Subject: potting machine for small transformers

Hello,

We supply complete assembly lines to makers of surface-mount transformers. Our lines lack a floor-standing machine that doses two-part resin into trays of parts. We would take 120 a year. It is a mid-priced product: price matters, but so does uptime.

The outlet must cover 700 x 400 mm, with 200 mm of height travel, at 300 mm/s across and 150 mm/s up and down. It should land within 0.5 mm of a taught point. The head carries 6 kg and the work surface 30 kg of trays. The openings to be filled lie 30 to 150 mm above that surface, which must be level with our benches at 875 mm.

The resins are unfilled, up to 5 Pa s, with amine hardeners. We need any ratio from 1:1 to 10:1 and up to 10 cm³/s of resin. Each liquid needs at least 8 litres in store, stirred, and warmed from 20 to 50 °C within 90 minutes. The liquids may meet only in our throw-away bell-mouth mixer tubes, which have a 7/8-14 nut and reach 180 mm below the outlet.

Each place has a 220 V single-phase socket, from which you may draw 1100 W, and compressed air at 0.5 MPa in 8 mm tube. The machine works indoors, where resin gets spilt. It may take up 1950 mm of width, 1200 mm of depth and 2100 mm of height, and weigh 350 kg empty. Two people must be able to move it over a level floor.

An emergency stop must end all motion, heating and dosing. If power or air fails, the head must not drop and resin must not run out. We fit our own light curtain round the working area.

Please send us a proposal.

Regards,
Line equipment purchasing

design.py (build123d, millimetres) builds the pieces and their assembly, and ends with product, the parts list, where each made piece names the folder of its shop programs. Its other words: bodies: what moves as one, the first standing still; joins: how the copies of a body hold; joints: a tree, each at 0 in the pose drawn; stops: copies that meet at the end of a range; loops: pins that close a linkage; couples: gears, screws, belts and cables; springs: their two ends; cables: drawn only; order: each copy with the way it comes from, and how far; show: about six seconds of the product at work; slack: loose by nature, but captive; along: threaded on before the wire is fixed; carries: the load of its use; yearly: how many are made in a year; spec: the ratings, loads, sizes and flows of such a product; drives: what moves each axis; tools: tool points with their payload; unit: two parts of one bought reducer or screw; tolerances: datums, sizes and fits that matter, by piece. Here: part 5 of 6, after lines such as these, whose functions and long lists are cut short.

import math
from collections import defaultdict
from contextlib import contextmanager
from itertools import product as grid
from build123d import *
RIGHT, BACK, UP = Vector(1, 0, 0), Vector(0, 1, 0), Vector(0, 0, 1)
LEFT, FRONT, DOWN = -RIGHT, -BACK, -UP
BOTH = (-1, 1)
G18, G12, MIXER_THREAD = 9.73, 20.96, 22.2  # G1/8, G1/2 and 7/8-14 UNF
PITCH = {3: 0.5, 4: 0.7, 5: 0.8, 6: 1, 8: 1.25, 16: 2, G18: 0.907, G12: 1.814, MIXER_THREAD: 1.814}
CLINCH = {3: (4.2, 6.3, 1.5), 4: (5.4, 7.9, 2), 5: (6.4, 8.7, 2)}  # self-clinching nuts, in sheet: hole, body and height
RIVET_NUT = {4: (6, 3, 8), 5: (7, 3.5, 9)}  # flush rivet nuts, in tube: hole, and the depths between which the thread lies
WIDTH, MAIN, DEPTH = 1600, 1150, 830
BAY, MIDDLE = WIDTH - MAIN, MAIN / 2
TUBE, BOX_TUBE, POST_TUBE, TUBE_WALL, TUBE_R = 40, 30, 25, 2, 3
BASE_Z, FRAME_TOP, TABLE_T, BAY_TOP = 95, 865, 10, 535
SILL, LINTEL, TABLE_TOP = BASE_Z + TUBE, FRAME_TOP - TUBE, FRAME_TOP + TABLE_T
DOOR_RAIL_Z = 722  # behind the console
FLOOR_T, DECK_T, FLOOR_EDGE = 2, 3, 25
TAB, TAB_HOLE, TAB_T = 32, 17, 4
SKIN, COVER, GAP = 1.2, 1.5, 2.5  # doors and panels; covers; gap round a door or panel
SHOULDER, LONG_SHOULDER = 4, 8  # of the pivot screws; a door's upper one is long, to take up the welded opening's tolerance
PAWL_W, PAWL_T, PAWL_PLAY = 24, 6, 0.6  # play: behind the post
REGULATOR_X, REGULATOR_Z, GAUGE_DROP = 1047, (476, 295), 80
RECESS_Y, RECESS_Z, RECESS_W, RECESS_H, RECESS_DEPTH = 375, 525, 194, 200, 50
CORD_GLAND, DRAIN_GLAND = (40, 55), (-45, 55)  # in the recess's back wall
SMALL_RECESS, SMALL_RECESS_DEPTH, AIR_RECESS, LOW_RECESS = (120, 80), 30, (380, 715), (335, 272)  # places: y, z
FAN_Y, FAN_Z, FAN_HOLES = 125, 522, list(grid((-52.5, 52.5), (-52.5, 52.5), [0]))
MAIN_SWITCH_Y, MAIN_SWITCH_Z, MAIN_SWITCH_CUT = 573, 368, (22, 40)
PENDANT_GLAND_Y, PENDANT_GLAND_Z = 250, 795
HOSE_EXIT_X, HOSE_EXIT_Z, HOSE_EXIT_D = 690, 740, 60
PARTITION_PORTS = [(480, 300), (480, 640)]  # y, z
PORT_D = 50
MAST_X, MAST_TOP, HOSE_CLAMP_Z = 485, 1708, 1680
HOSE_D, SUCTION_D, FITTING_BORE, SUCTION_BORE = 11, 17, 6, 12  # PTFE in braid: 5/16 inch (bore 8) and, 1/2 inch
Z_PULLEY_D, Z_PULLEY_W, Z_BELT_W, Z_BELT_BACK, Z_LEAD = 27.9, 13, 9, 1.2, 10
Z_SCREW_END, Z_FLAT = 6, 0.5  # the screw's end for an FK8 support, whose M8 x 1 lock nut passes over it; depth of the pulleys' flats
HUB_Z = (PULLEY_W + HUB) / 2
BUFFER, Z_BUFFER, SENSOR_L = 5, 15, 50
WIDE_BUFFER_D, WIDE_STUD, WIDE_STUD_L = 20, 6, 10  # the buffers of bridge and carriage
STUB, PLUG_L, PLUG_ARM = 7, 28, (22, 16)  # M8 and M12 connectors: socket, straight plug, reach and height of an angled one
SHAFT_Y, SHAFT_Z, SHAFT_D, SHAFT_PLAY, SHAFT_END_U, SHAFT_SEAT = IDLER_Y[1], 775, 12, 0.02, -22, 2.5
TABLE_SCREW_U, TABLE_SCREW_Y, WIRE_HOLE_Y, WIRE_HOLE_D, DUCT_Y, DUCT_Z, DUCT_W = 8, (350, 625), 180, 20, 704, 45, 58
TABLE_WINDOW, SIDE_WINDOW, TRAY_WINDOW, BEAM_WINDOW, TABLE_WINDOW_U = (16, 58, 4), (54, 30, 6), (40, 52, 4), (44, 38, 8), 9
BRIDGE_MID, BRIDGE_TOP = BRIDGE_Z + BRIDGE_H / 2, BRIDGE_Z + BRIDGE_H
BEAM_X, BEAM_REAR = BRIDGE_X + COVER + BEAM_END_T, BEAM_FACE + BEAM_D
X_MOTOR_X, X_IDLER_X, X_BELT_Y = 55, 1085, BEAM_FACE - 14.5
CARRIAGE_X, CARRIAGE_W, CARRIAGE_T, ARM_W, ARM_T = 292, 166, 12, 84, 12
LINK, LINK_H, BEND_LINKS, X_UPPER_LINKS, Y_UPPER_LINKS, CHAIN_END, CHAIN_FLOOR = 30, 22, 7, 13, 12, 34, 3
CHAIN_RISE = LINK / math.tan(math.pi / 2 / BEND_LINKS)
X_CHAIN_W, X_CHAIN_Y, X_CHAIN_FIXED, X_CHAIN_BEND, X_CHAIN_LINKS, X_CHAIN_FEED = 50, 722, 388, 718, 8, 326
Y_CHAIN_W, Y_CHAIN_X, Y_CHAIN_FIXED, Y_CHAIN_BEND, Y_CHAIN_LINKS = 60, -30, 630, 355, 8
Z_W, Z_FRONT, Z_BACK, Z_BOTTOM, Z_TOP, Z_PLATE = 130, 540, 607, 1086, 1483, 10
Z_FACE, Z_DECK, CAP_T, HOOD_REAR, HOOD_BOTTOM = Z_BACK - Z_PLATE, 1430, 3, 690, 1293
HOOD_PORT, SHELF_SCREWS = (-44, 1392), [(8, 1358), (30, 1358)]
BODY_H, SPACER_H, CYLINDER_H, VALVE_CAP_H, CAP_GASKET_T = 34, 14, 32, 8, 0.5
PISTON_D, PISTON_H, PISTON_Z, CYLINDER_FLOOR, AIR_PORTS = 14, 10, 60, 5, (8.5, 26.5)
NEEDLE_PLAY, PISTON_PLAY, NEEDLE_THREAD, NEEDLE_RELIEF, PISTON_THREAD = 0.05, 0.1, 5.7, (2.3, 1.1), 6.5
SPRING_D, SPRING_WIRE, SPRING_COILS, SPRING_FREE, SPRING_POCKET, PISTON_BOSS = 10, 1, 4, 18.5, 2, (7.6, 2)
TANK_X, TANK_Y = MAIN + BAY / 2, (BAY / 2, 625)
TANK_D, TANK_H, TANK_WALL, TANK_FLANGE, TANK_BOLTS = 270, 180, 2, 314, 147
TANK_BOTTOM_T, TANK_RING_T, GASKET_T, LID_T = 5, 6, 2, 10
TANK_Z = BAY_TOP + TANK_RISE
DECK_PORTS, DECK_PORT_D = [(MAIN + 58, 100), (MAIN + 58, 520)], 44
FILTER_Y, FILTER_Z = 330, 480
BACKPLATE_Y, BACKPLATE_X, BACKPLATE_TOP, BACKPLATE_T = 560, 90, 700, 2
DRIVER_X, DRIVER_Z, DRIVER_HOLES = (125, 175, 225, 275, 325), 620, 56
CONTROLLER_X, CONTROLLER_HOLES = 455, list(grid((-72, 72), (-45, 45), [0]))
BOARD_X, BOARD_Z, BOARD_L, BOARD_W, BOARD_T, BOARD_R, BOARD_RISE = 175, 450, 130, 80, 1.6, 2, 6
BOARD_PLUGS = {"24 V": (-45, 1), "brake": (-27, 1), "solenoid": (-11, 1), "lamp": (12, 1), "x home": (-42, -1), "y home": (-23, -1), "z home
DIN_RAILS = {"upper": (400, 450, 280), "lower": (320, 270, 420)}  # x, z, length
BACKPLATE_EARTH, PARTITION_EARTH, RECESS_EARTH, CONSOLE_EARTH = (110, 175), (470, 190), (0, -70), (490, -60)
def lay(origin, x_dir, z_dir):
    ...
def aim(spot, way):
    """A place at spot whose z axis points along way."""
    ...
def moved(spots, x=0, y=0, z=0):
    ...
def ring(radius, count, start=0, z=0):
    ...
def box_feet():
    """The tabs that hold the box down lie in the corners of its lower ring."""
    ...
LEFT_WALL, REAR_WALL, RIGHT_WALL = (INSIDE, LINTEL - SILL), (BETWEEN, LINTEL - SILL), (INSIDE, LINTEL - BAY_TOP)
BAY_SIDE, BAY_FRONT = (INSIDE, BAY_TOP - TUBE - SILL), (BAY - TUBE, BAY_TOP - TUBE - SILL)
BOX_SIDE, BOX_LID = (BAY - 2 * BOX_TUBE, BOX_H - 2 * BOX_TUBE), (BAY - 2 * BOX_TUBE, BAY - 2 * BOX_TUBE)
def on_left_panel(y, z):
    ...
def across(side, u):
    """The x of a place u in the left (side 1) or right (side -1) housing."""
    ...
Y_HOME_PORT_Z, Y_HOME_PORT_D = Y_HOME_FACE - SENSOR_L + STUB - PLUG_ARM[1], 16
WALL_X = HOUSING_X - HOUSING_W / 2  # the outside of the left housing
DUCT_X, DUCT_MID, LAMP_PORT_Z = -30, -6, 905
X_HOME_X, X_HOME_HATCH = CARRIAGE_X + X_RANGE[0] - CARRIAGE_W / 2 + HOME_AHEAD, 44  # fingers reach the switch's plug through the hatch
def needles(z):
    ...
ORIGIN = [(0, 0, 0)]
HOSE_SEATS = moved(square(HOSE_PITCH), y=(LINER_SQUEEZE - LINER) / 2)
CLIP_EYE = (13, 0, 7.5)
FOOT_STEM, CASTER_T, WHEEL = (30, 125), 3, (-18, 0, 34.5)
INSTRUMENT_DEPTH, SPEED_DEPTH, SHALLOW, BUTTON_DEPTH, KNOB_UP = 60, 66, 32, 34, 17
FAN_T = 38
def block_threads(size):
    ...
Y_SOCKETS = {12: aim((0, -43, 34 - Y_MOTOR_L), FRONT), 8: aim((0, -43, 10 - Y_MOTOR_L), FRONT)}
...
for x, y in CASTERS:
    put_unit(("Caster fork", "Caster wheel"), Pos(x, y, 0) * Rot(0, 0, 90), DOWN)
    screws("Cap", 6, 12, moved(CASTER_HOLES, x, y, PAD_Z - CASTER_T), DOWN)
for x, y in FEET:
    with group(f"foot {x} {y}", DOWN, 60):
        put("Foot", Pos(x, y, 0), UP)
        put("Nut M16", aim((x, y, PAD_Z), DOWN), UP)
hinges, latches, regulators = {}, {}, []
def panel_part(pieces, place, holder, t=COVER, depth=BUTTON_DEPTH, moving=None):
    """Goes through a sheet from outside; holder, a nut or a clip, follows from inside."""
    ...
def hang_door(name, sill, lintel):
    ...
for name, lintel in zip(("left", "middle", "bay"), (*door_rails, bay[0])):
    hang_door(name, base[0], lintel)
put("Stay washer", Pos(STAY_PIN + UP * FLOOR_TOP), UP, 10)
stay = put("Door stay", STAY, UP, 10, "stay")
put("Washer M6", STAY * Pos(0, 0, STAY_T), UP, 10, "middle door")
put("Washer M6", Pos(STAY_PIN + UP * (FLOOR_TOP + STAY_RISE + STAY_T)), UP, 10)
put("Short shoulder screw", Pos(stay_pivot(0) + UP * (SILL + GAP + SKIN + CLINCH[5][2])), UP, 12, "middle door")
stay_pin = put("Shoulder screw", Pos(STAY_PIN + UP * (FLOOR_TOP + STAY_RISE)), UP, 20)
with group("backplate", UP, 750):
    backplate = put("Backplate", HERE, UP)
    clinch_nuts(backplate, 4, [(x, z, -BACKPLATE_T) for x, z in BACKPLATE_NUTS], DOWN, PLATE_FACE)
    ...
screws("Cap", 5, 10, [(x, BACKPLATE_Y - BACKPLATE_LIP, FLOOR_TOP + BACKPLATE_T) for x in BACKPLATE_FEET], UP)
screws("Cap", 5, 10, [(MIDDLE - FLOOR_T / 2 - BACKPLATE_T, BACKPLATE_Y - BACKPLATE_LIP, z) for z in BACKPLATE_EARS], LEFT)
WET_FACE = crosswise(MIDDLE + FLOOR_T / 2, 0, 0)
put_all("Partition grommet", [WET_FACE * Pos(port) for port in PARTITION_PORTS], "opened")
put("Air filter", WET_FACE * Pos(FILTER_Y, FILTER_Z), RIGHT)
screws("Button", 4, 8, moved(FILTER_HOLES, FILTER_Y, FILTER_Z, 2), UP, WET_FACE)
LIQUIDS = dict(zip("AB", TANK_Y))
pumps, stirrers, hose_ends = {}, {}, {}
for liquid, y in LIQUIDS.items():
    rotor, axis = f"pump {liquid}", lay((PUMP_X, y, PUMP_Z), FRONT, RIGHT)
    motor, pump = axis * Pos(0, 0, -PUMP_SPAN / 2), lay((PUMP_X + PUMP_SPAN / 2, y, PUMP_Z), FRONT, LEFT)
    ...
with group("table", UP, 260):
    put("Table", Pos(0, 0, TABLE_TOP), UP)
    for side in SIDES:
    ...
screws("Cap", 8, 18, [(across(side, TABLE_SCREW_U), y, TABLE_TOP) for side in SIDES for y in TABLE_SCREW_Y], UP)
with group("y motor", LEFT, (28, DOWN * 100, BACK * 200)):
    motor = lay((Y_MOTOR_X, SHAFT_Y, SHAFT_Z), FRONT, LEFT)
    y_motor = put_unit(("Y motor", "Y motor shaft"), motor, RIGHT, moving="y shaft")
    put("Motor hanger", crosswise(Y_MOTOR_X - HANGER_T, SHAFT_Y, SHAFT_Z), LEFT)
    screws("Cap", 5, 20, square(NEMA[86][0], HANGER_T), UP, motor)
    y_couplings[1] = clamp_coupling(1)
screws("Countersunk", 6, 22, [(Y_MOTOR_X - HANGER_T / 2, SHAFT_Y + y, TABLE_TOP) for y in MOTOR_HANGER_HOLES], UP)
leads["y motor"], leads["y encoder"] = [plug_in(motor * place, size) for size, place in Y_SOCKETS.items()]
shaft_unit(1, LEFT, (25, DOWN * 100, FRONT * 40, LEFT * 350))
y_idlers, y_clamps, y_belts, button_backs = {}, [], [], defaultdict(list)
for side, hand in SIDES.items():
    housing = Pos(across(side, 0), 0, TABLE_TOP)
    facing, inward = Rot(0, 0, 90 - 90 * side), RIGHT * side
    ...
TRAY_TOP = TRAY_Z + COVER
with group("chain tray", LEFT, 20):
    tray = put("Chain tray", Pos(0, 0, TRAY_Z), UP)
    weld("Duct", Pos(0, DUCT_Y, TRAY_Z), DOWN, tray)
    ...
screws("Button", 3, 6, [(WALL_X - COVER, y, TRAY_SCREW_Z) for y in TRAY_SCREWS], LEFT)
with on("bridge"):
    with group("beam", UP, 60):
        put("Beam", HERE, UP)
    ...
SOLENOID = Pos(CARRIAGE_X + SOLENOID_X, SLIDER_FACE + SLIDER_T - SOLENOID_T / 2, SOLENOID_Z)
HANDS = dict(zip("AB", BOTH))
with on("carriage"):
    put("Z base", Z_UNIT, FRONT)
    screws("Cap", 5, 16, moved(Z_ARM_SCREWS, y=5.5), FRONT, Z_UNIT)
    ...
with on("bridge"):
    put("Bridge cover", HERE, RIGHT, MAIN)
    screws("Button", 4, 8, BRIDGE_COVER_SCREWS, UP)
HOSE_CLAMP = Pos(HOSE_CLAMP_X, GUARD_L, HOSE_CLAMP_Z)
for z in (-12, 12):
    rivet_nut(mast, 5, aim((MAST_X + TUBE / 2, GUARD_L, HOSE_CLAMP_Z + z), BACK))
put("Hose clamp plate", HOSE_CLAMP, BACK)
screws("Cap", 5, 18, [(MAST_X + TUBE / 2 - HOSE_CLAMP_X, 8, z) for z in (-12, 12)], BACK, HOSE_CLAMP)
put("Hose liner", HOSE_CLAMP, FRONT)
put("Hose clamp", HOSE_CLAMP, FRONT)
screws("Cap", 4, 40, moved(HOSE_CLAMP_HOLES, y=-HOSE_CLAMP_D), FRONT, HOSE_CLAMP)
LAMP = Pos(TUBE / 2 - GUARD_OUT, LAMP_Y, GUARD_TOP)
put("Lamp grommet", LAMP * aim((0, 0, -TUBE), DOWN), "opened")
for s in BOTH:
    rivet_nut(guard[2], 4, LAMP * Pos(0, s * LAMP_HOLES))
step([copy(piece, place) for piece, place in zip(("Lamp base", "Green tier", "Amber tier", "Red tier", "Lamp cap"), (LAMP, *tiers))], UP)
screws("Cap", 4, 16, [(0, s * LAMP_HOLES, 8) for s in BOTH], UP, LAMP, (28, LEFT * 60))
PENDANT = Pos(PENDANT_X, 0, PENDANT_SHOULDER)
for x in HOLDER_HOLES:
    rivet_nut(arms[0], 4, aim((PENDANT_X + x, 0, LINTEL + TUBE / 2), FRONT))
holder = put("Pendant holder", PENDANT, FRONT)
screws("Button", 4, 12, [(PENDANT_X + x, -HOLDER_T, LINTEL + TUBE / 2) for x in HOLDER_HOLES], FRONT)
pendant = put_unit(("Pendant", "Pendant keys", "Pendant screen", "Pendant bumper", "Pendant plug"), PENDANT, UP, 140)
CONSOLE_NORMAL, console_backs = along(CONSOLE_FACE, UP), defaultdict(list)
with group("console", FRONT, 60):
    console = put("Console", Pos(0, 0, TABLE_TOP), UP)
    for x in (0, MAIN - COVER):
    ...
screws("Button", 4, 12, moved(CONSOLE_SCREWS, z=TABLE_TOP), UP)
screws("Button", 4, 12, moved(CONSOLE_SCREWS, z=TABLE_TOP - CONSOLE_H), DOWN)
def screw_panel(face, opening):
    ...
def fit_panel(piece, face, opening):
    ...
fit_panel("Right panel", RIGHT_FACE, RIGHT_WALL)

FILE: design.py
with group("box", UP, 350):
    box_pieces, far = ("Box door rail", "Box rail", "Box rail", "Box rail"), BAY - BOX_TUBE
    lower = tube_ring(Pos(MAIN, 0, BAY_TOP), BAY, BAY, box_pieces, UP)
    stand = [(0, 0), (far, 0), (far, far), (0, far)]
    box_posts = [weld("Box post", upright(MAIN + x, y, BAY_TOP + BOX_TUBE), UP, lower[k], lower[k - 1]) for k, (x, y) in enumerate(stand)]
    front, left, rear, right = tube_ring(lay((WIDTH, 0, TABLE_TOP), LEFT, DOWN), BAY, BAY, box_pieces, UP)
    join("weld", front, *box_posts[:2])
    join("weld", rear, *box_posts[2:])
    corner_tabs(Pos(TANK_X, BAY / 2, BAY_TOP), BOX_LID, lower, -TAB_T)
    corner_tabs(BOX_SIDE_FACE, BOX_SIDE, (lower[1], box_posts[2], right, box_posts[1]))
    corner_tabs(BOX_REAR_FACE, BOX_SIDE, (lower[2], box_posts[3], rear, box_posts[2]))
    corner_tabs(BOX_LID_FACE, BOX_LID, (front, right, rear, left))
    door_stop("box", (lower[0], box_posts[1], front, box_posts[0]))
    hang_door("box", lower[0], front)
    fit_panel("Box panel", BOX_SIDE_FACE, BOX_SIDE)
    fit_panel("Box panel", BOX_REAR_FACE, BOX_SIDE)
    fit_panel("Box lid", BOX_LID_FACE, BOX_LID)
screws("Cap", 4, 8, moved(box_feet(), z=BAY_TOP - DECK_T), DOWN, travel=(100, RIGHT * 500))

RECESS = crosswise(SKIN + RECESS_DEPTH, RECESS_Y, RECESS_Z)
SMALL_RECESSES = [crosswise(SKIN + SMALL_RECESS_DEPTH, *spot) for spot in (AIR_RECESS, LOW_RECESS)]
CORD_ENTRY, DRAIN_ENTRY = [RECESS * aim((*spot, -SKIN), DOWN) for spot in (CORD_GLAND, DRAIN_GLAND)]
AIR_ENTRY, SPARE_ENTRY = [place * aim((0, 0, -SKIN), DOWN) for place in SMALL_RECESSES]
PENDANT_ENTRY, FAN, MAIN_SWITCH = [LEFT_FACE * Pos(on_left_panel(y, z)) for y, z in
                                   ((PENDANT_GLAND_Y, PENDANT_GLAND_Z), (FAN_Y, FAN_Z), (MAIN_SWITCH_Y, MAIN_SWITCH_Z))]
with group("left panel", LEFT, 70):
    join("weld", put("Left panel", LEFT_FACE, LEFT), put("Recess", RECESS, RIGHT), *put_all("Small recess", SMALL_RECESSES, RIGHT))
    earth_point("left panel", RECESS * Pos(RECESS_EARTH), "Recess-1", SKIN)
    for piece, place in (("Gland", CORD_ENTRY), ("Gland", DRAIN_ENTRY), ("Gland", PENDANT_ENTRY), ("Air inlet", AIR_ENTRY)):
        panel_part((piece,), place, "Gland nut", SKIN, 16)
    panel_part(("Blanking plug",), SPARE_ENTRY, "Panel nut 16", SKIN, 10)
    panel_part(("Main switch", "Main rocker"), MAIN_SWITCH, "Main switch clip")
    put_unit(("Fan", "Impeller"), FAN * Pos(0, 0, -SKIN), RIGHT)
    for guard_place in (FAN, FAN * lay((0, 0, -SKIN - FAN_T), RIGHT, DOWN)):
        put("Fan guard", guard_place, along(guard_place, UP))
        screws("Button", 4, 12, moved(FAN_HOLES, z=2), UP, guard_place)
screw_panel(LEFT_FACE, LEFT_WALL)
fit_panel("Vent panel", VENT_FACE, REAR_WALL)
fit_panel("Rear panel", REAR_FACE, REAR_WALL)
put("Hose grommet", aim((HOSE_EXIT_X, DEPTH, HOSE_EXIT_Z), BACK), "opened")
fit_panel("Bay side panel", BAY_SIDE_FACE, BAY_SIDE)
fit_panel("Bay rear panel", BAY_REAR_FACE, BAY_FRONT)
PLUG = Vector(-22, 404, 292)
put("Mains plug", Pos(PLUG), LEFT, body="plug")


# ---------------------------------------------------------------- cables, hoses and air tubes
# From 4 mm up a cable has several cores. Tubes that start at one port share a push-in branch there

CABLES = []
BLACK, GREY, BROWN, BLUE, EARTH, AIR, BRAID = "black rubber", "grey plastic", "brown plastic", "blue plastic", "#9ab020 plastic", "#3d7fd0 plastic", "#8a877e steel"
THROUGH = 0  # in place of a corner's radius: the cable runs through the point itself


def way_points(spots, body="frame", radius=None):
    return [(body, Vector(spot), radius) for spot in spots]


def cable(d, finish, *legs):
    """Straight from corner to corner, with round bends; a leg of bare points lies on the frame."""
    points = [p for leg in legs for p in (leg if isinstance(tuple(leg[0])[0], str) else way_points(leg))]
    spots = [spot for _, spot, _ in points]
    ways = [(b - a).normalized() for a, b in zip(spots, spots[1:])]
    room = [(b - a).length / (1.05 if k in (0, len(ways) - 1) else 2.05) for k, (a, b) in enumerate(zip(spots, spots[1:]))]
    through = [(points[0][0], spots[0], ways[0])]
    for k, (body, spot, radius) in enumerate(points[1:-1], 1):
        back = (3.3 * d if radius is None else radius) * math.tan(math.radians(ways[k - 1].get_angle(ways[k]) / 2))
        back = min(back, room[k - 1], room[k])
        if back < 1:
            through.append((body, spot, (ways[k - 1] + ways[k]).normalized()))
        else:
            through += [(body, spot - ways[k - 1] * back, ways[k - 1]), (body, spot + ways[k] * back, ways[k])]
    through.append((points[-1][0], spots[-1], ways[-1]))
    CABLES.append({"d": d, "finish": finish, "through": [[body, xyz(spot), xyz(way)] for body, spot, way in through]})


def into(place, body="frame", lead=25):
    """The last straight of a cable that ends at place, whose z points out of the terminal."""
    return way_points([at(place, (0, 0, lead)), place.position], body)

def out_of(place, body="frame", lead=25):
    return into(place, body, lead)[::-1]


# On the backplate the wires run in three level ways, and in a trunk at each side
WIRE_WAYS, LEFT_TRUNK, RIGHT_TRUNK = (535, 368, 180), 70, 553


def gear(name, edge, shift=0):
    """A terminal on the upper (1) or lower (-1) face of a device on a DIN rail."""
    rail, x, _, h, _ = DIN_GEAR[name]
    return x + shift, None, DIN_RAILS[rail][1] + edge * h / 2


def driver(k, shift):
    return DRIVER_X[k] + shift, None, DRIVER_Z - DRIVER_H / 2


def controller(shift):
    return CONTROLLER_X + shift, None, DRIVER_Z - CONTROLLER_H / 2


def board_plug(use):
    x, edge = BOARD_PLUGS[use]
    return BOARD_X + x, BACKPLATE_Y - BOARD_RISE - BOARD_T - 4, BOARD_Z + edge * (BOARD_W / 2 - 2)


def lane():
    """Each wire lies beside the one before."""
    count = len(CABLES)
    return BACKPLATE_Y - 16 - 3 * (count % 12), 4 * (count // 12 % 5 - 2)


def to_way(terminal):
    (x, own_y, z), (y, shift) = terminal, lane()
    level = min(WIRE_WAYS, key=lambda way: abs(way - z)) + shift
    return [(x, own_y or y, z), (x, own_y or y, level)]


def to_trunk(terminal, trunk):
    y, shift = lane()
    points = to_way(terminal)
    return points + [(trunk + shift, y, points[-1][2])]


def wire(start, end, finish=BLUE, d=3):
    trunk = LEFT_TRUNK if start[0] + end[0] < LEFT_TRUNK + RIGHT_TRUNK else RIGHT_TRUNK
    same_way = to_way(start)[1][2] == to_way(end)[1][2]
    cable(d, finish, *((to_way(start), to_way(end)[::-1]) if same_way else (to_trunk(start, trunk), to_trunk(end, trunk)[::-1])))


def spread(radius):
    """A place in a round port that differs from cable to cable."""
    return Vector(radius, 0).rotate(Axis.Z, 137 * len(CABLES))


def port(level):
    """Through the partition, from the dry side to the wet."""
    (y, z), shift = PARTITION_PORTS[level], spread(13)
    return [(x, y + shift.X, z + shift.Y) for x in (MIDDLE - 30, MIDDLE + 50)]


CONSOLE_GAP = (70, (DOOR_RAIL_Z + TUBE + LINTEL) / 2)


def to_console(back):
    x, (y, z) = back.position.X, CONSOLE_GAP
    y += spread(10).X
    if x < MIDDLE - TUBE:
        return [(MIDDLE - 28, y, z), (x, y, z), at(back, (0, 0, 18)), back.position]
    return [(MIDDLE - 45, y, z), (MIDDLE - 45, -6, 772), (x, -6, 772), back.position]


def console_wire(terminal, back, finish=GREY, d=4):
    trunk = to_trunk(terminal, RIGHT_TRUNK)
    cable(d, finish, trunk, [(*trunk[-1][:2], CONSOLE_GAP[1])], to_console(back))


def to_deck(k, z):
    (x, y), shift = DECK_PORTS[k], spread(11)
    return [(MAIN - 60, y, 420), (x + shift.X, y + shift.Y, 420), (x + shift.X, y + shift.Y, z)]


def up_the_housing(side):
    shift = spread(5)
    return [(across(side, 0) + shift.X, WIRE_HOLE_Y + shift.Y, z) for z in (760, TABLE_TOP + 60)]


DUCT_LEVEL, SLOT_X = TABLE_TOP + DUCT_Z, across(1, TABLE_WINDOW_U)
BEND_R, BEAM_LEVEL = CHAIN_RISE / 2, BRIDGE_MID + 37.5


def up_the_table(y):
    """Well to the side of the belt, and then through the table's window."""
    return [(SLOT_X - 20, y, 720), (SLOT_X - 20, y, 800), (SLOT_X, y, FRAME_TOP - 15), (SLOT_X, y, DUCT_LEVEL)]


def to_bridge(s):
    """Up through the table, the riser and the duct, along the Y chain and into the motor box; s: its place in the row."""
    x, y, low, bend = Y_CHAIN_X + s, DUCT_Y + s, TRAY_TOP + LINK_H / 2, Y_CHAIN_BEND + LINK / 2 - BEND_R
    rise, behind = DUCT_MID + 5 + 0.7 * s, BEAM_REAR + 42 - 0.25 * s
    frame = way_points([*up_the_table(y), (rise, y, DUCT_LEVEL), (rise, DUCT_Y + 10, low + 1), (x, Y_CHAIN_FIXED + 28, low)])
    run = way_points([(x, Y_CHAIN_FIXED - Y_CHAIN_LINKS * LINK + 20, low)], radius=THROUGH)
    turn = way_points([(x, bend, low), (x, bend, low + CHAIN_RISE)], "bridge", BEND_R)
    return frame + run + turn + way_points([(x, behind, low + CHAIN_RISE), (X_MOTOR_X - s, behind, low + CHAIN_RISE)], "bridge")


def into_beam(s):
    route = to_bridge(s)
    x, y, _ = route[-1][1]
    return route + way_points([(x, y, BEAM_LEVEL), (x, X_CHAIN_Y - s, BEAM_LEVEL)], "bridge")


def to_carriage(s, x):
    """On through the beam and the X chain, and out of its end as far as x."""
    y, low, bend = X_CHAIN_Y + 4 - s, BRIDGE_TOP + LINK_H / 2, X_CHAIN_BEND - LINK / 2 + BEND_R
    feed = way_points([(X_CHAIN_FEED - 4, y - 4, BEAM_LEVEL), (X_CHAIN_FEED - 4, y - 2, low), (X_CHAIN_FIXED - 20, y, low)], "bridge")
    run = way_points([(X_CHAIN_FIXED + X_CHAIN_LINKS * LINK - 20, y, low)], "bridge", THROUGH)
    turn = way_points([(bend, y, low), (bend, y, low + CHAIN_RISE)], "carriage", BEND_R)
    return into_beam(s) + feed + run + turn + way_points([(x, y, low + CHAIN_RISE)], "carriage")


def to_head(s, x, shift):
    """Out of the X chain, up through the clip, and over in a loop that pays out the Z stroke."""
    eye = at(CABLE_CLIP, CLIP_EYE) + BACK * shift
    fixed = way_points([(eye.X - 4, 680 + shift, eye.Z - 40), eye + DOWN * 40, eye + UP * 30], "carriage")
    rising, falling = moved([(214, 606, 1480)], y=2 * shift), moved([(196, 590, 1512), (166, 580, 1495)], y=2 * shift)
    return to_carriage(s, x) + fixed + way_points(rising, "carriage", THROUGH) + way_points(falling, "head", THROUGH)


# Mains
CORD_COIL = [(-14, 380, 602), (-16, 298, 598), (-18, 252, 548), (-20, 202, 556), (-24, 232, 613), (-28, 347, 557), (-26, 417, 495), (-24, 429, 393),
             (-20, 357, 320), (-16, 300, 420), (-12, 310, 540), (-34, 357, 608), (-36, 411, 552), (-32, 455, 455), (-26, 462, 372), (-22, 416, 326)]
switch_back = MAIN_SWITCH * aim((0, 0, -SHALLOW), DOWN)
cable(8, BLACK, out_of(switch_back * Pos(0, 8), lead=40), [at(CORD_ENTRY, (0, 0, -45)), at(CORD_ENTRY, (0, 0, 52))],
      way_points(CORD_COIL, radius=THROUGH), into(Pos(PLUG), "plug", 12))
for finish, shift in ((BROWN, -8), (BLUE, 8)):
    cable(3, finish, to_trunk(gear("Breaker", 1, shift), LEFT_TRUNK + 20), into(switch_back * Pos(shift / 2, -8)))
    wire(gear("Breaker", -1, shift), gear("Mains filter", -1, shift), finish)
    wire(gear("Mains filter", 1, shift), gear("Contactor", 1, shift), finish)
    wire(gear("Mains filter", 1, 2 * shift), gear("Logic supply", 1, shift), finish)
    wire(gear("Contactor", -1, shift), gear("Drive supply", -1, shift), finish)
for back in console_backs["Speed controller"] + console_backs["Heater switch"]:
    console_wire(gear("Contactor", -1, 16), back, BLACK, 5)

# Earth: the cord's core runs past the switch to the earth block, and from there a wire to each stud and case
cable(3, EARTH, to_trunk(gear("Earth block", 1, -15), LEFT_TRUNK + 20), into(switch_back * Pos(6, -10)))
for k, name in enumerate(("Mains filter", "Logic supply", "Drive supply")):
    wire(gear("Earth block", -1, 7 * k - 15), gear(name, -1, 16), EARTH)
cable(3, EARTH, to_way(gear("Earth block", -1, 6)), [(200, BACKPLATE_Y - 20, 190), (150, BACKPLATE_Y - 12, 211)], into(earth_lugs["backplate"], lead=20))
cable(3, EARTH, to_way(gear("Earth block", -1, 13)), [(RIGHT_TRUNK, 500, 235)], into(earth_lugs["frame"], lead=25))
cable(3, EARTH, to_trunk(gear("Earth block", 1, -9), LEFT_TRUNK), [(LEFT_TRUNK, 420, 510)], into(earth_lugs["left panel"], lead=30))
trunk = to_trunk(gear("Earth block", 1, -3), RIGHT_TRUNK)
cable(3, EARTH, trunk, [(*trunk[-1][:2], CONSOLE_GAP[1]), (MIDDLE - 35, *CONSOLE_GAP), (CONSOLE_EARTH[0], -8, 778)], into(earth_lugs["console"], lead=20))
for k, liquid in enumerate(LIQUIDS):
    lug = earth_lugs[f"tank {liquid}"]
    cable(3, EARTH, to_trunk(gear("Earth block", 1, 3 + 6 * k), RIGHT_TRUNK), port(0), to_deck(k, BAY_TOP + 25), into(lug, lead=15))
    for shift, part in ((15, "lid"), (18, "stirrer")):
        lug = earth_lugs[f"{part} {liquid}"]
        past_valve = [lug.position + Vector(-15, -60, 18)] if part == "stirrer" else []  # in front of the air check valve
        cable(3, EARTH, to_trunk(gear("Earth block", 1 - 2 * k, shift), RIGHT_TRUNK), port(0), to_deck(k, lug.position.Z + 18) + past_valve, into(lug, lead=18))

# 24 V, 48 V and signals
wire(gear("Logic supply", -1), gear("Terminal block", -1, -25), d=4)
for k, terminal in enumerate((gear("PLC", 1, -40), gear("Safety relay", 1, -5), controller(20), board_plug("24 V"))):
    wire(gear("Terminal block", 1, 9 * k - 27), terminal, d=4)
wire(gear("Safety relay", -1), gear("Contactor", 1), d=4)
safe_x, safe_y, safe_z = board_plug("24 V")
wire(gear("Safety relay", 1), (safe_x - 5, safe_y, safe_z), "red plastic")
wire(gear("Safety relay", -1, 6), gear("PLC", -1, 44))
wire(controller(-68), gear("PLC", 1, 30), GREY, 4)
wire(controller(-60), board_plug("controller"), GREY, 5)
for k in range(len(DRIVER_X)):
    wire(gear("Drive supply", 1, 12 * k - 24), driver(k, -4), "red plastic", 4)
    wire(controller(9 * k - 50), driver(k, 3), GREY, 4)
console_wire(gear("Safety relay", 1, 5), console_backs["Stop button"][0], "yellow plastic")
console_wire(gear("Safety relay", -1, -6), console_backs["Square button"][0])
for k, back in enumerate(console_backs["Touch screen"] + console_backs["Timer"] + console_backs["Pressure switch"]):
    console_wire(gear("PLC", 1, 9 * k - 25), back)
for k, back in enumerate(button_backs["left"]):
    cable(4, GREY, to_trunk(gear("PLC", -1, 9 * k - 40), LEFT_TRUNK), up_the_housing(1), into(back, lead=20))
for k, back in enumerate(button_backs["right"]):
    cable(4, GREY, to_trunk(gear("PLC", -1, 9 * k), RIGHT_TRUNK), port(1), up_the_housing(-1), into(back, lead=20))
cable(4, BLACK, to_trunk(gear("Terminal block", -1, 10), LEFT_TRUNK), [(LEFT_TRUNK, 300, 380)], into(FAN * aim((0, -59.5, -SKIN - FAN_T), DOWN)))
PENDANT_LEAD = [(-45, 200, 765), (-50, 190, 660), (-60, 222, 476), (-65, 193, 411), (-70, 188, 245), (-65, 131, 179), (-55, 32, 193), (-45, -20, 249), (-35, -35, 423), (-55, -28, 598)]
cable(7, "#e0701c plastic", to_trunk(controller(50), LEFT_TRUNK), [at(PENDANT_ENTRY, (0, 0, -70)), at(PENDANT_ENTRY, (0, 0, 52))],
      way_points(PENDANT_LEAD, radius=THROUGH), into(PENDANT * aim((0, -24, -130), DOWN)))
lamp_y = DUCT_Y + 23
cable(6, BLACK, to_trunk(board_plug("lamp"), LEFT_TRUNK),
      [*up_the_table(lamp_y), (WALL_X - 8, lamp_y - 4, DUCT_LEVEL), (DUCT_X + 15, DUCT_Y, LAMP_PORT_Z), (DUCT_X - 25, DUCT_Y, LAMP_PORT_Z)],
      way_points([(-68, 728, 945), (-87, 745, 1015)], radius=THROUGH), into(LAMP * Rot(180, 0, 0), lead=70))

# The gantry's motors, brake, switches and solenoid
for use, d, shift in (("y motor", 7, -11), ("y encoder", 4, 10)):
    cable(d, BLACK, to_trunk(driver(1, shift), LEFT_TRUNK), [(LEFT_TRUNK, 620, 560)], into(leads[use], lead=70))
cable(4, BLACK, to_trunk(board_plug("y home"), LEFT_TRUNK), up_the_housing(1), into(leads["y home"], lead=45))
cable(7, BLACK, to_trunk(driver(0, -11), LEFT_TRUNK), to_bridge(-22)[:-2], way_points([(Y_CHAIN_X - 22, 772, TRAY_TOP + LINK_H / 2 + CHAIN_RISE)], "bridge"),
      into(leads["x motor"], "bridge", 16))
cable(4, BLACK, to_trunk(driver(0, 10), LEFT_TRUNK), to_bridge(-16)[:-1], way_points([(-12, 796, 1144), (-12, 794, 1200)], "bridge"), into(leads["x encoder"], "bridge", 11))
cable(4, BLACK, to_trunk(board_plug("x home"), LEFT_TRUNK), into_beam(-12), way_points([(X_HOME_X - 30, 730, BEAM_LEVEL + 10)], "bridge"), into(leads["x home"], "bridge", 25))
HOOD_X, HOOD_Z = CARRIAGE_X + HOOD_PORT[0], HOOD_PORT[1]
cable(7, BLACK, to_trunk(driver(2, -11), LEFT_TRUNK), to_carriage(-6, HOOD_X), into(leads["z motor"], "carriage", 18))
for use, s, x, z, lead in (("brake", 0, 4, -7, 8), ("z home", 5, -8, -3, 18)):
    through_hood = way_points([(HOOD_X + x, HOOD_REAR + y, HOOD_Z + z) for y in (8, -8)], "carriage")
    cable(4, BLACK, to_trunk(board_plug(use), LEFT_TRUNK), to_carriage(s, HOOD_X + x), through_hood, into(leads[use], "carriage", lead))
cable(4, BLACK, to_trunk(board_plug("solenoid"), LEFT_TRUNK), to_head(10, CARRIAGE_X - 80, 3), way_points([(146, 582, 1450)], "head", THROUGH),
      into(SOLENOID * aim((-21, 10, 50), BACK), "head", 22))

for s in BOTH:
    y, z = X_CHAIN_Y + s * (X_CHAIN_W - LINK_H) / 2, BRIDGE_TOP + LINK_H / 2 + 0.5
    cable(LINK_H - 1, "#1b1b1d plastic", way_points([(X_CHAIN_FIXED + X_CHAIN_LINKS * LINK + 11, y, z)], "bridge"), way_points([(X_CHAIN_BEND - 11, y, z)], "carriage"))
    x, z = Y_CHAIN_X + s * (Y_CHAIN_W - LINK_H) / 2, TRAY_TOP + LINK_H / 2 + 0.5
    cable(LINK_H - 1, "#1b1b1d plastic", [(x, Y_CHAIN_FIXED - Y_CHAIN_LINKS * LINK - 11, z)], way_points([(x, Y_CHAIN_BEND + 11, z)], "bridge"))

# Pumps, stirrers, heaters and level switches
for k, (liquid, y) in enumerate(LIQUIDS.items()):
    cable(7, BLACK, to_trunk(driver(3 + k, -11), RIGHT_TRUNK), port(0), into(leads[f"pump {liquid}"], lead=60))
    sensor = leads[f"pressure {liquid}"]
    cable(4, GREY, to_console(console_backs["Pressure switch"][k] * Pos(6, 0))[::-1], port(1), [(MAIN - 60, sensor.position.Y - 25, 420)], into(sensor))
    heater = aim((TANK_X - TANK_D / 2 - 14, y, TANK_Z + HEATER_Z + HEATER_H / 2), LEFT)
    controls, relay = console_backs["Temperature controller"][k], 25 * k
    cable(4, BLACK, out_of(console_backs["Heater switch"][k] * Pos(0, 8), lead=50), into(controls * Pos(15, 0), lead=22))
    console_wire(gear("Heater relay", 1, relay), controls * Pos(-10, 0))
    wire(gear("Contactor", -1, -16), gear("Heater relay", -1, relay - 5), BLACK, 5)
    cable(6, BLACK, to_trunk(gear("Heater relay", -1, relay + 5), RIGHT_TRUNK), port(0), to_deck(k, heater.position.Z), into(heater, lead=30))
    cable(3, BRAID, to_console(controls)[::-1], port(1), to_deck(k, heater.position.Z + 10), into(heater * Pos(0, 8), lead=30))
    stirrer = leads[f"stirrer {liquid}"]
    cable(6, BLACK, to_console(console_backs["Speed controller"][k] * Pos(12, 0))[::-1], port(1), to_deck(k, stirrer.position.Z), into(stirrer, lead=50))
    level = leads[f"level {liquid}"]
    round_the_neck = [(TANK_X + x, y - 135, level.position.Z + 25) for x in (-60, 95)]
    cable(4, GREY, to_trunk(gear("PLC", -1, 20 + 9 * k), RIGHT_TRUNK), port(0), to_deck(k, level.position.Z + 25), round_the_neck, into(level))

# Air: the upper regulator serves the valve, the lower the tanks
filter_in, filter_out = [WET_FACE * aim((FILTER_Y + 20 * s, FILTER_Z, 24), RIGHT * s) for s in (1, -1)]
cable(8, AIR, [at(AIR_ENTRY, (0, 0, -16)), at(AIR_ENTRY, (0, 0, -70))], [(400, 400, 640)], port(1), into(filter_in, lead=60))
DRAIN_COIL = [Vector(-6 - k, 408 + 108 * math.sin(k * math.pi / 4), 512 + (100 - k) * math.cos(k * math.pi / 4)) for k in range(17)]
cable(5, "clear", out_of(WET_FACE * aim((FILTER_Y, FILTER_Z - 96, 24), FRONT), lead=60), [(MIDDLE + 90, 420, 300)], port(0)[::-1], [(300, 380, 500)],
      [at(DRAIN_ENTRY, (0, 0, -45)), at(DRAIN_ENTRY, (0, 0, 45))], way_points(DRAIN_COIL, radius=THROUGH))  # the water trap's drain
for k, spot in enumerate(regulators):
    inlet, outlet, gauge = [aim(spot + shift, BACK) for shift in (Vector(-12, 46, 0), Vector(12, 46, 0), Vector(0, 30, -GAUGE_DROP))]
    cable(8, AIR, out_of(filter_out, lead=60), [(850, 260, spot.Z)], into(inlet, "middle door", 60))
    cable(4, AIR, out_of(outlet * Pos(0, 12), "middle door"), into(gauge, "middle door", 41))
    if k == 0:
        cable(6, BLACK, out_of(outlet, "middle door", 60), [(880, 300, 580)], port(1)[::-1], [(300, 400, 540), (LEFT_TRUNK, 500, 540)], to_head(16, CARRIAGE_X - 90, -2),
              way_points([(165, 596, 1430), (184, 612, 1384)], "head", THROUGH), into(hose_ends["solenoid supply"], "head"))
    else:
        for tank_number, liquid in enumerate(LIQUIDS):
            air = hose_ends[f"tank air {liquid}"]
            cable(6, AIR, out_of(outlet, "middle door", 60), [(950, 200, 330)], to_deck(tank_number, air.position.Z), into(air, lead=30))
AIR_ARCH = [(115, 556, 1420), (135, 553, 1470), (175, 548, 1510), (228, 538, 1528)]
for k, (use, liquid) in enumerate(grid(("open", "shut"), "AB")):
    arch = moved(AIR_ARCH, y=-4 * k)
    down = (275 + 22 * HANDS[liquid], 512 - 4 * k, 1490 + 16 * HANDS[liquid]), (CARRIAGE_X + 22 * HANDS[liquid] + 10, 500 - 4 * k, 1435)
    cable(4, "clear", out_of(hose_ends[f"solenoid {use}"], "head", 14), way_points([*arch, *down], "head", THROUGH), into(hose_ends[f"{use} {liquid}"], "head", 14))
PILOT_LOOP = [(182, 585, 1538), (196, 680, 1420), (196, 720, 1465)]  # the return valves' tubes hang beside the hood and pay out the Z stroke
for k, liquid in enumerate(LIQUIDS):
    pilot, loop = hose_ends[f"pilot {liquid}"], moved(PILOT_LOOP, x=-5 * k)
    behind = {"A": [(200, 706, 1514)], "B": [(208, 726, 1508), (250, 722, 1520)]}[liquid]
    cable(4, "clear", out_of(hose_ends["solenoid open"], "head", 14), way_points(moved(AIR_ARCH[:3], y=-2 * k) + loop[:1], "head", THROUGH),
          way_points(loop[1:] + behind, "carriage", THROUGH), into(pilot, "carriage", 14))
cable(15, BLACK, way_points(moved(AIR_ARCH, y=-6), "head", THROUGH))

# Liquids: tank, pump, up the mast to the tee on the carriage, and back; a short hose from each tee to the valve
HOSE_ARCHES = {
    ("feed", "A"): [(570, 900, 1844), (660, 850, 1899), (734, 790, 1875), (746, 730, 1818), (654, 680, 1769), (474, 650, 1746), (340, 636, 1712), (272, 631, 1659)],
    ("return", "A"): [(607, 905, 1834), (683, 860, 1862), (745, 810, 1847), (764, 760, 1806), (657, 715, 1763), (475, 685, 1732), (345, 668, 1704), (274, 660, 1668)],
    ("feed", "B"): [(618, 905, 1850), (701, 860, 1894), (782, 810, 1869), (798, 750, 1809), (698, 695, 1759), (511, 660, 1724), (403, 638, 1693), (352, 631, 1645)],
    ("return", "B"): [(638, 910, 1850), (717, 870, 1886), (799, 820, 1861), (817, 770, 1799), (719, 720, 1747), (542, 690, 1714), (424, 672, 1696), (360, 660, 1666)]}
SHORT_HOSES = {"A": [(521, 1526), (435, 1556), (361, 1561), (309, 1535), (299, 1485), (342, 1440), (404, 1403)],
               "B": [(521, 1514), (466, 1539), (411, 1567), (365, 1575), (320, 1547), (310, 1499), (339, 1444), (400, 1402)]}
for k, ((use, liquid), arch) in enumerate(HOSE_ARCHES.items()):
    (row_x, hose_y, _), exit_shift = at(HOSE_CLAMP, HOSE_SEATS[k]), ring(12, 4, 45)[k]
    exit_x, exit_z, tank_number = HOSE_EXIT_X + exit_shift.X, HOSE_EXIT_Z + exit_shift.Y, list(LIQUIDS).index(liquid)
    if use == "feed":
        start = hose_ends[f"pump outlet {liquid}"]
        inside = [start.position, at(start, (0, 0, 50)), (MAIN - 100, start.position.Y + 50, 260)]
    else:
        start, (x, y) = hose_ends[f"return {liquid}"], DECK_PORTS[tank_number]
        inside = [start.position, at(start, (0, 0, 45)), (x + 4, y, start.position.Z), (x + 4, y, 440), (MAIN - 100, y, 440)]
    rising = [(636 + (k - 1.5) * 14, hose_y, 870), (580 + (k - 1.5) * 18, hose_y, 1276)]
    clamped = [(row_x, hose_y, HOSE_CLAMP_Z + z) for z in (-90, -30, 30, 70)]
    cable(HOSE_D, BRAID, inside, [(exit_x, 690, exit_z), (exit_x, hose_y - 15, exit_z)], way_points(rising + clamped + arch[:3], radius=THROUGH),
          way_points(arch[3:], "carriage", THROUGH), into(hose_ends[f"tee {use} {liquid}"], "carriage", 24))
for liquid, loop in SHORT_HOSES.items():
    tee, valve = hose_ends[f"tee front {liquid}"], hose_ends[f"valve {liquid}"]
    spots = [(tee.position.X, y, z) for y, z in loop]
    cable(HOSE_D, BRAID, out_of(tee, "carriage", 12), way_points(spots[:3], "carriage", THROUGH), way_points(spots[3:], "head", THROUGH), into(valve, "head", 20))
    cable(SUCTION_D, BRAID, out_of(hose_ends[f"tank outlet {liquid}"], lead=35), into(hose_ends[f"pump inlet {liquid}"], lead=35))


# ---------------------------------------------------------------- the product

STEEL, SHEET, ALUMINIUM, STAINLESS = "mild steel S235", "steel DC01", "aluminium 6061-T6", "stainless steel 304"
DARK, PALE = "#18181a paint", "#e6e5df paint"
MADE = [
    (STEEL, DARK, "Base front rail, Base rear rail, Side rail, Top rail, Cross rail, Post, Bay post, Door rail, Bay front rail, Bay rear rail, Guard rail, "
                  "Lamp rail, Guard post, Guard arm, Pendant arm, Mast rail, Mast arm, Mast, Tray post, Box rail, Box door rail, Box post, Foot plate, "
                  "Caster plate, Table pad, Tab, Console lug, Floor, Partition, Deck, Pump bracket"),
    (SHEET, PALE, "Left panel, Recess, Small recess, Rear panel, Vent panel, Right panel, Bay side panel, Bay rear panel, Box panel, Left door, Middle door, Bay door, "
                  "Box door, Console, Console end, Top cover, Side cover, Chain side cover, Left button panel, Right button panel, "
                  "Chain tray, Duct, Chain hood, Bridge cover, Motor box plate, Motor box"),
    (STEEL, PALE, "Pendant holder"),
    (SHEET, DARK, "Box lid, Z cover, Z hood, Chain shelf"),
    (STEEL, "zinc steel", "Latch pawl, Lock pawl, Tension nut, Door stay"),
    ("galvanised steel DX51D", "zinc steel", "Backplate"),
    ("steel C45", "steel", "Left shaft, Right shaft"),
    ("stainless steel 420", "stainless steel", "Needle"),
    ("spring steel", "steel", "Needle spring"),
    (ALUMINIUM, "aluminium", "Table, Riser, Front end plate, Rear end plate, Y idler spacer, X idler spacer, Shaft hanger, Motor hanger, Slide plate, Saddle, "
                             "Y belt clamp, X belt clamp, Beam end, X stop, Carriage plate, Z slider, Nut bracket, Cheek, Head plate, Tee block, "
                             "Solenoid bracket, Hose clamp, Hose clamp plate, Valve spacer, Piston, Kerb, Switch block, X bearing mount, Z motor mount"),
    ("aluminium 6063-T6", "aluminium", "Beam"),
    (ALUMINIUM, "#1c1c1e aluminium", "Carriage arm, Z base, Z bottom plate, Z top plate, Z cap"),
    (ALUMINIUM, "#e09a18 aluminium", "Valve cylinder, Valve cap"),
    (STAINLESS, "stainless steel", "Valve body, Outlet, Tank bottom, Tank shell, Tank ring, Tank socket, Tank lid, Paddle shaft, Paddle blade"),
    ("rubber EPDM", "black rubber", "Tank gasket, Cap gasket"),
    ("FR4", "green plastic", "Interface board")]


def threads(male, spots, way, size, depth, pitch=None):
    return [{"male": male, "d": size, "pitch": pitch or PITCH[size], "from": xyz(spot), "to": xyz(Vector(spot) + way * depth)} for spot in spots]


def female(*hole):
    return threads(False, *hole)


def male(size, length, pitch=None, top=0):
    return threads(True, [(0, 0, top)], DOWN, size, length, pitch)


def bought(name, material, finish=None, grams=None, threads=None):
    words = {"bought": name, "material": material, "finish": finish or material, "grams": grams, "threads": threads}
    return {word: value for word, value in words.items() if value}


def unit(name, **parts):
    """The parts of one bought unit; each has its material, finish, grams and threads."""
    return {piece.replace("_", " "): bought(name, *words) for piece, words in parts.items()}


def lock_nut(size, pitch, high, material="brass", finish="chrome"):
    return bought(f"lock nut M{size}x{pitch}", material, finish, threads=female(ORIGIN, UP, size, high, pitch))


def set_screw_hole(z, bore, outside=HUB_D):
    return female([(bore / 2, 0, z)], RIGHT, 4, (outside - bore) / 2)


def socket_threads(sockets):
    return [thread for size, place in sockets.items() for thread in threads(True, [place.position], along(place, UP), size, STUB, 1)]


def inline_valve(name, material, length, ports=()):
    return bought(name, material, threads=[*male(G18, PIPE_THREAD), *female([(0, 0, length)], DOWN, G18, 7), *ports])


PLANNED = {"Valve cap": {"threads": female(needles(SPRING_POCKET), UP, 5, VALVE_CAP_H - SPRING_POCKET)},
           "Needle": {"threads": male(3, NEEDLE_THREAD - NEEDLE_RELIEF[1], top=PISTON_Z + NEEDLE_THREAD)}, "Piston": {"threads": female(ORIGIN, UP, 3, PISTON_THREAD)}}
SCREW_STANDARDS = {"Cap": "ISO4762", "Button": "ISO7380", "Countersunk": "ISO10642", "Set": "ISO4026"}
PLASTIC, BLACK_PLASTIC, GREY_PLASTIC, RED, GREEN, GLASS = "ABS", "#1b1b1d plastic", "#c9c9c4 plastic", "#c8202c plastic", "#1c9c5c plastic", "#34363c plastic"
PIPE_END = male(G18, PIPE_THREAD)
REGULATOR, GAUGE = ("aluminium", None, 190, male(30, 10, 1.5, 10)), ("steel", "chrome", 90)
BOUGHT = {
    **{piece: {"bought": f"{SCREW_STANDARDS[piece.split()[0]]} {piece.split()[2]}"} for piece in PLACES if piece.split()[0] in SCREW_STANDARDS and " screw M" in piece},
    **{piece: {"bought": name} for piece, name in {
        "Nut M16": "ISO4032 M16", "Nut M8x1": "ISO4035 M8x1", "Nut M4": "ISO4032 M4", "Nut M3": "ISO4032 M3", "Washer M4": "ISO7089 M4", "Washer M5": "ISO7089 M5",
        "Washer M6": "ISO7089 M6",
        "Dowel": "ISO2338 6x20", "Valve dowel": "ISO2338 4x24", "Earth stud": "STUD M4x12", "Piston O-ring": "ORING 11x1.5", "Standoff": "STANDOFF M3x8", "Gland": "GLAND M16",
        "Bearing outer ring": "BEARING 608", "Bearing inner ring": "BEARING 608"}.items()},

    **{f"Spacer {length}": bought(f"hexagon spacer M4 x {length}, male and female", "brass", threads=male(4, 6) + female([(0, 0, length)], DOWN, 4, 10)) for length in (22, 32, 40, 50)},
    **{f"Clinch nut M{size}": {"bought": f"CLINCH M{size}"} for size in CLINCH},
    **{f"Rivet nut M{size}": bought(f"rivet nut M{size}, flush head", "steel", "zinc steel", threads=female([(0, 0, -start)], DOWN, size, end - start))
       for size, (_, start, end) in RIVET_NUT.items()},
    "Weld nut": bought("weld nut DIN 929 M16", STEEL, DARK, threads=female(ORIGIN, UP, 16, 13)),
    "Seal nut": bought("sealing lock nut M5, with moulded-in ring", "steel", "zinc steel", threads=female(ORIGIN, UP, 5, 4)),
    "Needle O-ring": {"bought": "ORING 4x1.5", "material": "rubber EPDM"},  # amine hardeners attack NBR and FKM
    "Outlet O-ring": {"bought": "ORING 7x1.5", "material": "rubber EPDM"},
    "Short shoulder screw": bought(f"shoulder screw 6 x {SHOULDER}, M5 x 4", "steel", threads=male(5, 4)),
    "Stay washer": bought("spacer washer 5.3 x 15 x 4", "steel", "zinc steel"),
    "Tank washer": bought("insulating washer 5.3 x 15 x 4", "phenolic laminate", "brown plastic"),
    "Hose liner": bought("slit rubber clamp insert 30 x 30 for four hoses of 11", "rubber EPDM", "black rubber"),
    "Beam hatch plug": bought(f"blind rubber grommet for a {X_HOME_HATCH} hole", "rubber", "black rubber"),
    **{f"{kind} plug M{size}": bought(f"{kind.lower()} cable plug M{size}, keyed, {rating}", "PA6", BLACK_PLASTIC, threads=female([(0, 0, 1)], UP, size, STUB - 1, 1))
       for kind in ("Straight", "Angled") for size, rating in ((8, "60 V 3 A"), (12, "250 V 12 A"))},
    "Shoulder screw": bought(f"shoulder screw 6 x {SHOULDER}, M5 x 9.5", "steel", threads=male(5, 9.5)),
    "Long shoulder screw": bought(f"shoulder screw 6 x {LONG_SHOULDER}, M5 x 9.5", "steel", threads=male(5, 9.5)),
    "Earth lug": bought("earth ring lug M4, 2.5 mm2", "copper"),
    "Earth lock washer": bought("serrated lock washer DIN 6798 M4", "steel"),
    "Thick washer": bought("heavy washer DIN 7349 M4", "steel", "zinc steel"),
    "Door washer": bought("thrust washer 6.2 x 12 x 2.5", "brass"),
    "Buffer": bought("rubber buffer 10 x 5, M4 stud", "rubber", "black rubber", threads=male(4, 6)),
    "Wide buffer": bought("rubber buffer 20 x 5, M6 stud", "rubber", "black rubber", threads=male(WIDE_STUD, WIDE_STUD_L)),
    "Long buffer": bought("rubber buffer 10 x 15, M4 stud", "rubber", "black rubber", threads=male(4, 6)),
    "Gland nut": lock_nut(16, 1.5, 5), "Panel nut 16": lock_nut(16, 1, 4), "Panel nut 19": lock_nut(19, 1, 4), "Panel nut 22": lock_nut(22, 1, 4),
    "Regulator nut": lock_nut(30, 1.5, 7, PLASTIC, RED),
    **{piece: bought(f"rubber grommet for a {hole} hole", "rubber", "black rubber") for piece, hole in
       (("Partition grommet", PORT_D), ("Hose grommet", HOSE_EXIT_D), ("Hood grommet", 30), ("Duct grommet", 10), ("Lamp grommet", 10),
        ("Deck grommet", DECK_PORT_D), ("Table grommet", WIRE_HOLE_D), ("End plate grommet", Y_HOME_PORT_D))},
    **{f"{where} edge guard": bought("rubber grommet strip", "rubber", "black rubber") for where in ("Table", "Side", "Tray", "Beam")},
    **{piece: bought(f"mounting clip of the {piece[:-5].lower()}", "PA6", BLACK_PLASTIC) for piece in PLACES if piece.endswith(" clip")},
    "Cable clip": bought("P-clip 11 for cables", "PA6", BLACK_PLASTIC),
    "Mast cap": bought("ribbed plug for 40 x 40 tube", "HDPE", BLACK_PLASTIC),
    "Foot": bought("levelling foot 80, M16 x 100", "steel", "chrome", threads=male(16, FOOT_STEM[1] - 36, top=FOOT_STEM[1])),
    **unit("swivel caster 65, 150 kg", Caster_fork=("steel", "zinc steel"), Caster_wheel=("PA6", "#d8cd8a plastic")),
    **unit("flush swing-handle latch with key lock and detent", Latch_case=("zinc", "chrome", 110), Latch_handle=("zinc", "chrome", 70, female([(0, 0, -TUBE - PAWL_PLAY - PAWL_T)], UP, 4, 10))),
    **unit("cam lock 19 with keys", Lock_case=("zinc", "chrome", None, male(19, 20, 1)), Lock_plug=("brass", "chrome", None, female([(0, 0, -BOX_TUBE - PAWL_PLAY - PAWL_T)], UP, 4, 10))),
    **unit("air regulator G1/4, 0.05 to 0.7 MPa", Valve_regulator=REGULATOR, Valve_regulator_knob=(PLASTIC, BLACK_PLASTIC)),
    **unit("air regulator G1/4, 0.02 to 0.2 MPa", Tank_regulator=REGULATOR, Tank_regulator_knob=(PLASTIC, BLACK_PLASTIC)),
    **unit("panel pressure gauge 40, 1 MPa", Valve_gauge=GAUGE, Valve_gauge_dial=(PLASTIC, "white plastic")),
    **unit("panel pressure gauge 40, 0.1 MPa", Tank_gauge=GAUGE, Tank_gauge_dial=(PLASTIC, "white plastic")),
    **unit("speed controller 220 V for gear motors to 40 W", Speed_controller=(PLASTIC, BLACK_PLASTIC, 230), Speed_knob=(PLASTIC, "#303034 plastic")),
    **unit("temperature controller 48 x 48, 220 V, type K input", Temperature_controller=(PLASTIC, GREY_PLASTIC, 130), Temperature_display=("acrylic", "#453c3a plastic")),
    **unit("digital timer 48 x 48, 24 V", Timer=(PLASTIC, BLACK_PLASTIC, 120), Timer_display=("acrylic", GLASS)),
    **unit("rocker switch 250 V 6 A, lit", Heater_switch=("PA6", BLACK_PLASTIC), Heater_rocker=("PC", RED)),
    **unit("digital pressure switch 24 V for a remote sensor, two set points", Pressure_switch=(PLASTIC, "#e4dcc6 plastic", 40), Pressure_display=("acrylic", GLASS)),
    **unit("touch screen 4.3 inch, 24 V 4 W", Touch_screen=(PLASTIC, "#2a2c32 plastic", 280), Touch_glass=("glass", "#62666e plastic")),
    **unit("square push button 16, 24 V", Square_button=("PA6", "#4a4a4e plastic", None, male(16, 14, 1)), Red_square_cap=("PC", RED), Green_square_cap=("PC", GREEN)),
    **unit("round push button 22, 24 V", Round_button=("aluminium", "chrome", 35, male(22, 14, 1)), Red_round_cap=("PC", RED), Green_round_cap=("PC", GREEN)),
    **unit("emergency stop button 22, two NC contacts, turn to release", Stop_button=("aluminium", "chrome", 40, male(22, 14, 1)), Stop_mushroom=("PC", RED)),
    "Stop shroud": bought("guard ring 70 for an emergency stop", PLASTIC, "#f0b414 plastic"),
    "Blanking plug": bought("blanking plug 16", "PA6", "#e6e5df plastic", threads=male(16, 10, 1)),
    **unit("main switch 250 V 16 A, two poles", Main_switch=("PA6", BLACK_PLASTIC, 25), Main_rocker=("PC", RED)),
    **unit("teach pendant 24 V 2 W", Pendant=(PLASTIC, "#303036 plastic", 380), Pendant_keys=("silicone", "#a9bccb plastic"), Pendant_screen=("acrylic", "#39406a plastic"),
           Pendant_bumper=("TPE", "#e0602c plastic"), Pendant_plug=("TPE", "#e0602c plastic")),
    **unit("tower lamp 50, three tiers, 24 V 3 W", Lamp_base=(PLASTIC, "#dcd9d0 plastic", 170), Green_tier=("PC", "#10a884 plastic", 35), Amber_tier=("PC", "#f6b410 plastic", 35),
           Red_tier=("PC", "#f0301c plastic", 35), Lamp_cap=(PLASTIC, "#dcd9d0 plastic")),
    **unit("fan 120 x 38, 24 V 6 W", Fan=("PA6", BLACK_PLASTIC, None, female(FAN_HOLES, DOWN, 4, FAN_T)), Impeller=("PA6", BLACK_PLASTIC)),
    "Fan guard": bought("wire finger guard 120", "steel", "chrome"),
    "Mains plug": bought("mains plug 250 V 10 A, earthed", "PVC", BLACK_PLASTIC),
    "Air inlet": bought("bulkhead push-in union 8", "brass", "chrome", threads=male(16, 10, 1.5)),
    **unit("linear guide HGH20CA", Y_rail=("steel",), Guide_block_20=("steel", None, None, female(*block_threads(20)))),
    **unit("linear guide HGH15CA", X_rail=("steel",), Z_rail=("steel",), Guide_block_15=("steel", None, None, female(*block_threads(15)))),
    **unit("closed-loop stepper motor 86 x 114, 8.5 Nm holding, 6 A, double shaft, flange tapped M5, with hollow-shaft encoder of 1000 lines",
           Y_motor=("steel", DARK, 3600, female(*motor_threads(86)) + socket_threads(Y_SOCKETS)), Y_motor_shaft=("steel",)),
    **unit("closed-loop stepper motor 57 x 76, 2.3 Nm holding, 4 A, extended shaft 8 x 45, flange tapped M4, with encoder of 1000 lines",
           X_motor=("steel", DARK, 1150, female(*motor_threads(57)) + socket_threads(X_SOCKETS)), X_motor_shaft=("steel",)),
    **unit("stepper motor 57 x 56, 1.3 Nm holding, 3 A, shaft 8 x 21, flange tapped M4, with power-off brake 24 V 5 W",
           Z_motor=("steel", DARK, 1150, female(*motor_threads(57)) + socket_threads(Z_SOCKETS)), Z_motor_shaft=("steel",)),
    **unit("stepper motor 57 x 76, 4 A, with planetary gearbox 5:1",
           Pump_motor=("steel", DARK, 2000, female(*motor_threads(57)) + socket_threads({12: PUMP_SOCKET})), Pump_motor_shaft=("steel",)),
    **unit("gear motor 60, 220 V 6 W, 60 rpm", Stirrer_motor=("aluminium", "grey paint", 1100, female([STIRRER_EARTH.position], RIGHT, 4, 7) + socket_threads({12: STIRRER_SOCKET})),
           Stirrer_motor_shaft=("stainless steel",)),
    **unit("gear metering pump 3 cm3 a turn, with relief valve 40 bar, inlet G1/2, outlet G1/8",
           Gear_pump=("stainless steel", None, 1500, female(*motor_threads(57)) + [t for hole in PUMP_PORTS for t in female(*hole)]), Gear_pump_shaft=("stainless steel",)),
    "Coupling": bought("jaw coupling 30 x 50, 12 Nm, bores 12", "aluminium", threads=[t for z in COUPLING_SCREWS for t in set_screw_hole(z, 12, COUPLING_D)]),
    "Clamp coupling": bought("rigid clamp coupling 30 x 50, 30 Nm, bores 14 and 12, with its screws", "steel", "blackened steel"),
    **{f"Pulley {bore}": bought(f"timing pulley HTD 5M, 20 teeth, bore {bore}", "aluminium", threads=set_screw_hole(HUB_Z, bore)) for bore in (8, 12)},
    **{piece: bought(f"timing pulley HTD 3M, 30 teeth, bore {bore}", "aluminium", threads=set_screw_hole(0, bore, Z_PULLEY_D))
       for piece, bore in (("Z pulley", 8), ("Z screw pulley", Z_SCREW_END))},
    **unit("toothed idler pulley HTD 5M x 15, 20 teeth, on two ball bearings", Idler=("aluminium",), Idler_sleeve=("steel",)),
    **{piece: bought(f"timing belt {size}", "rubber", "black rubber") for piece, size in (
        ("Y belt", "HTD 5M x 15, steel cord, cut to 1385"), ("X belt", "HTD 5M x 15, steel cord, cut to 2160"), ("Z belt", "HTD 225-3M-9"))},
    "Belt jaw": bought("toothed clamp plate HTD 5M x 15", "aluminium"),
    **unit("flange ball bearing KFL001", Flange_bearing=("zinc", "zinc steel"), Bearing_collar=("steel", None, None, set_screw_hole(COLLAR_Z, SHAFT_D, 22))),
    **unit("ball screw 1210 x 380 with flanged nut", Ball_screw=("steel", None, None, male(8, 6, 1, Z_DECK + Z_PLATE + SUPPORT_T + 5)), Ball_nut=("steel",)),
    **unit("ball screw support FK8, angular contact bearing pair", Screw_support=("steel", "blackened steel"),
           Support_nut=("steel", None, None, female([(0, 0, SUPPORT_T)], UP, 8, LOCK_NUT_T, 1))),
    "Home switch": bought("inductive proximity switch M8 x 50 with M8 socket, 24 V, NPN, 3 mm on all metals", "brass", "chrome", 14, male(8, SENSOR_L, 1)),
    **{f"{axis} chain {run} run": bought(f"cable chain 17 x {wide - 8}, R65, with strain relief at both ends", "PA6", BLACK_PLASTIC)
       for axis, wide in (("X", X_CHAIN_W), ("Y", Y_CHAIN_W)) for run in ("lower", "upper")},
    "Hose end": bought("swivel hose end G1/8 for PTFE braided hose", "stainless steel", threads=PIPE_END),
    "Suction hose end": bought("swivel hose end G1/2 for PTFE braided hose", "stainless steel", threads=male(G12, SUCTION_THREAD)),
    "Hose elbow": bought("swivel hose elbow G1/8 for PTFE braided hose", "stainless steel", threads=PIPE_END),
    "Small air elbow": bought("push-in swivel elbow M5, tube 4", "brass", "chrome", threads=male(5, 4)),
    "Large air elbow": bought("push-in swivel elbow G1/8", "brass", "chrome", threads=PIPE_END),
    "Silencer": bought("silencer G1/8", "HDPE", "#2a5cb8 plastic", threads=PIPE_END),
    **unit("solenoid valve 5/2, spring return, G1/8, 24 V 3 W, with plug DIN 43650",
           Solenoid_valve=("aluminium", "#56564e paint", None, [t for hole in SOLENOID_PORTS for t in female(*hole)]), Solenoid_coil=("PA6", BLACK_PLASTIC, 65),
           Coil_plug=("PA6", BLACK_PLASTIC)),
    "Air filter": bought("air filter and water trap G1/4", "aluminium", grams=220),
    "Shaft seal": bought("shaft seal 8 x 18 x 5, EPDM", "rubber EPDM", "black rubber"),
    "Safety valve": bought("safety valve G1/8, 0.5 bar, with a knob to vent by hand", "stainless steel", threads=PIPE_END),
    "Back-pressure valve": inline_valve("back-pressure valve G1/8, opens at 0.5 bar", "stainless steel", BACK_VALVE_L),  # keeps the return hose full
    "Return valve": inline_valve("air-operated seat valve 2/2, G1/8, 50 bar, normally open", "stainless steel", RETURN_VALVE_L, female([PILOT_PORT], FRONT, 5, 6)),
    "Vent valve": inline_valve("hand slide valve 3/2, G1/8, shuts off and vents", "stainless steel", BACK_VALVE_L),
    "Air check valve": inline_valve("check valve G1/8, opens at 0.05 bar", "stainless steel", BACK_VALVE_L),  # keeps the two tanks' vapours apart
    "Pressure sensor": bought("pressure sensor 0 to 60 bar, G1/8, 24 V, 4 to 20 mA", "stainless steel", grams=70, threads=PIPE_END + socket_threads({8: PRESSURE_SOCKET})),
    "Fill neck": bought("heavy tank weld ferrule 2 1/2 inch x 90", STAINLESS, "stainless steel"),
    "Fill gasket": bought("ferrule gasket 2 1/2 inch", "rubber EPDM", "black rubber"),
    "Fill cap": bought("ferrule end cap 2 1/2 inch", STAINLESS, "stainless steel"),
    **unit("hinged ferrule clamp 2 1/2 inch with wing nut", Fill_clamp=(STAINLESS, "stainless steel"), Fill_clamp_jaw=(STAINLESS, "stainless steel")),
    "Level switch": bought("float level switch G1/8, 24 V", "stainless steel", grams=60, threads=male(G18, LID_T + 4) + socket_threads({8: LEVEL_SOCKET})),
    "Tank heater": bought("silicone heating band 220 V 250 W, self-adhesive, with thermocouple, thermostat and thermal fuse", "silicone", "#b5482a rubber"),
    **unit("ball valve G1/2, full bore", Ball_valve=("stainless steel", None, 210, male(G12, 13) + female([(0, 0, BALL_VALVE_L)], DOWN, G12, SUCTION_THREAD + 3)),
           Ball_valve_lever=("steel", "blue paint")),
    **{f"{name.capitalize()} DIN rail": bought(f"DIN rail 35 x 7.5 x {length}", "steel", "zinc steel") for name, (_, _, length) in DIN_RAILS.items()},
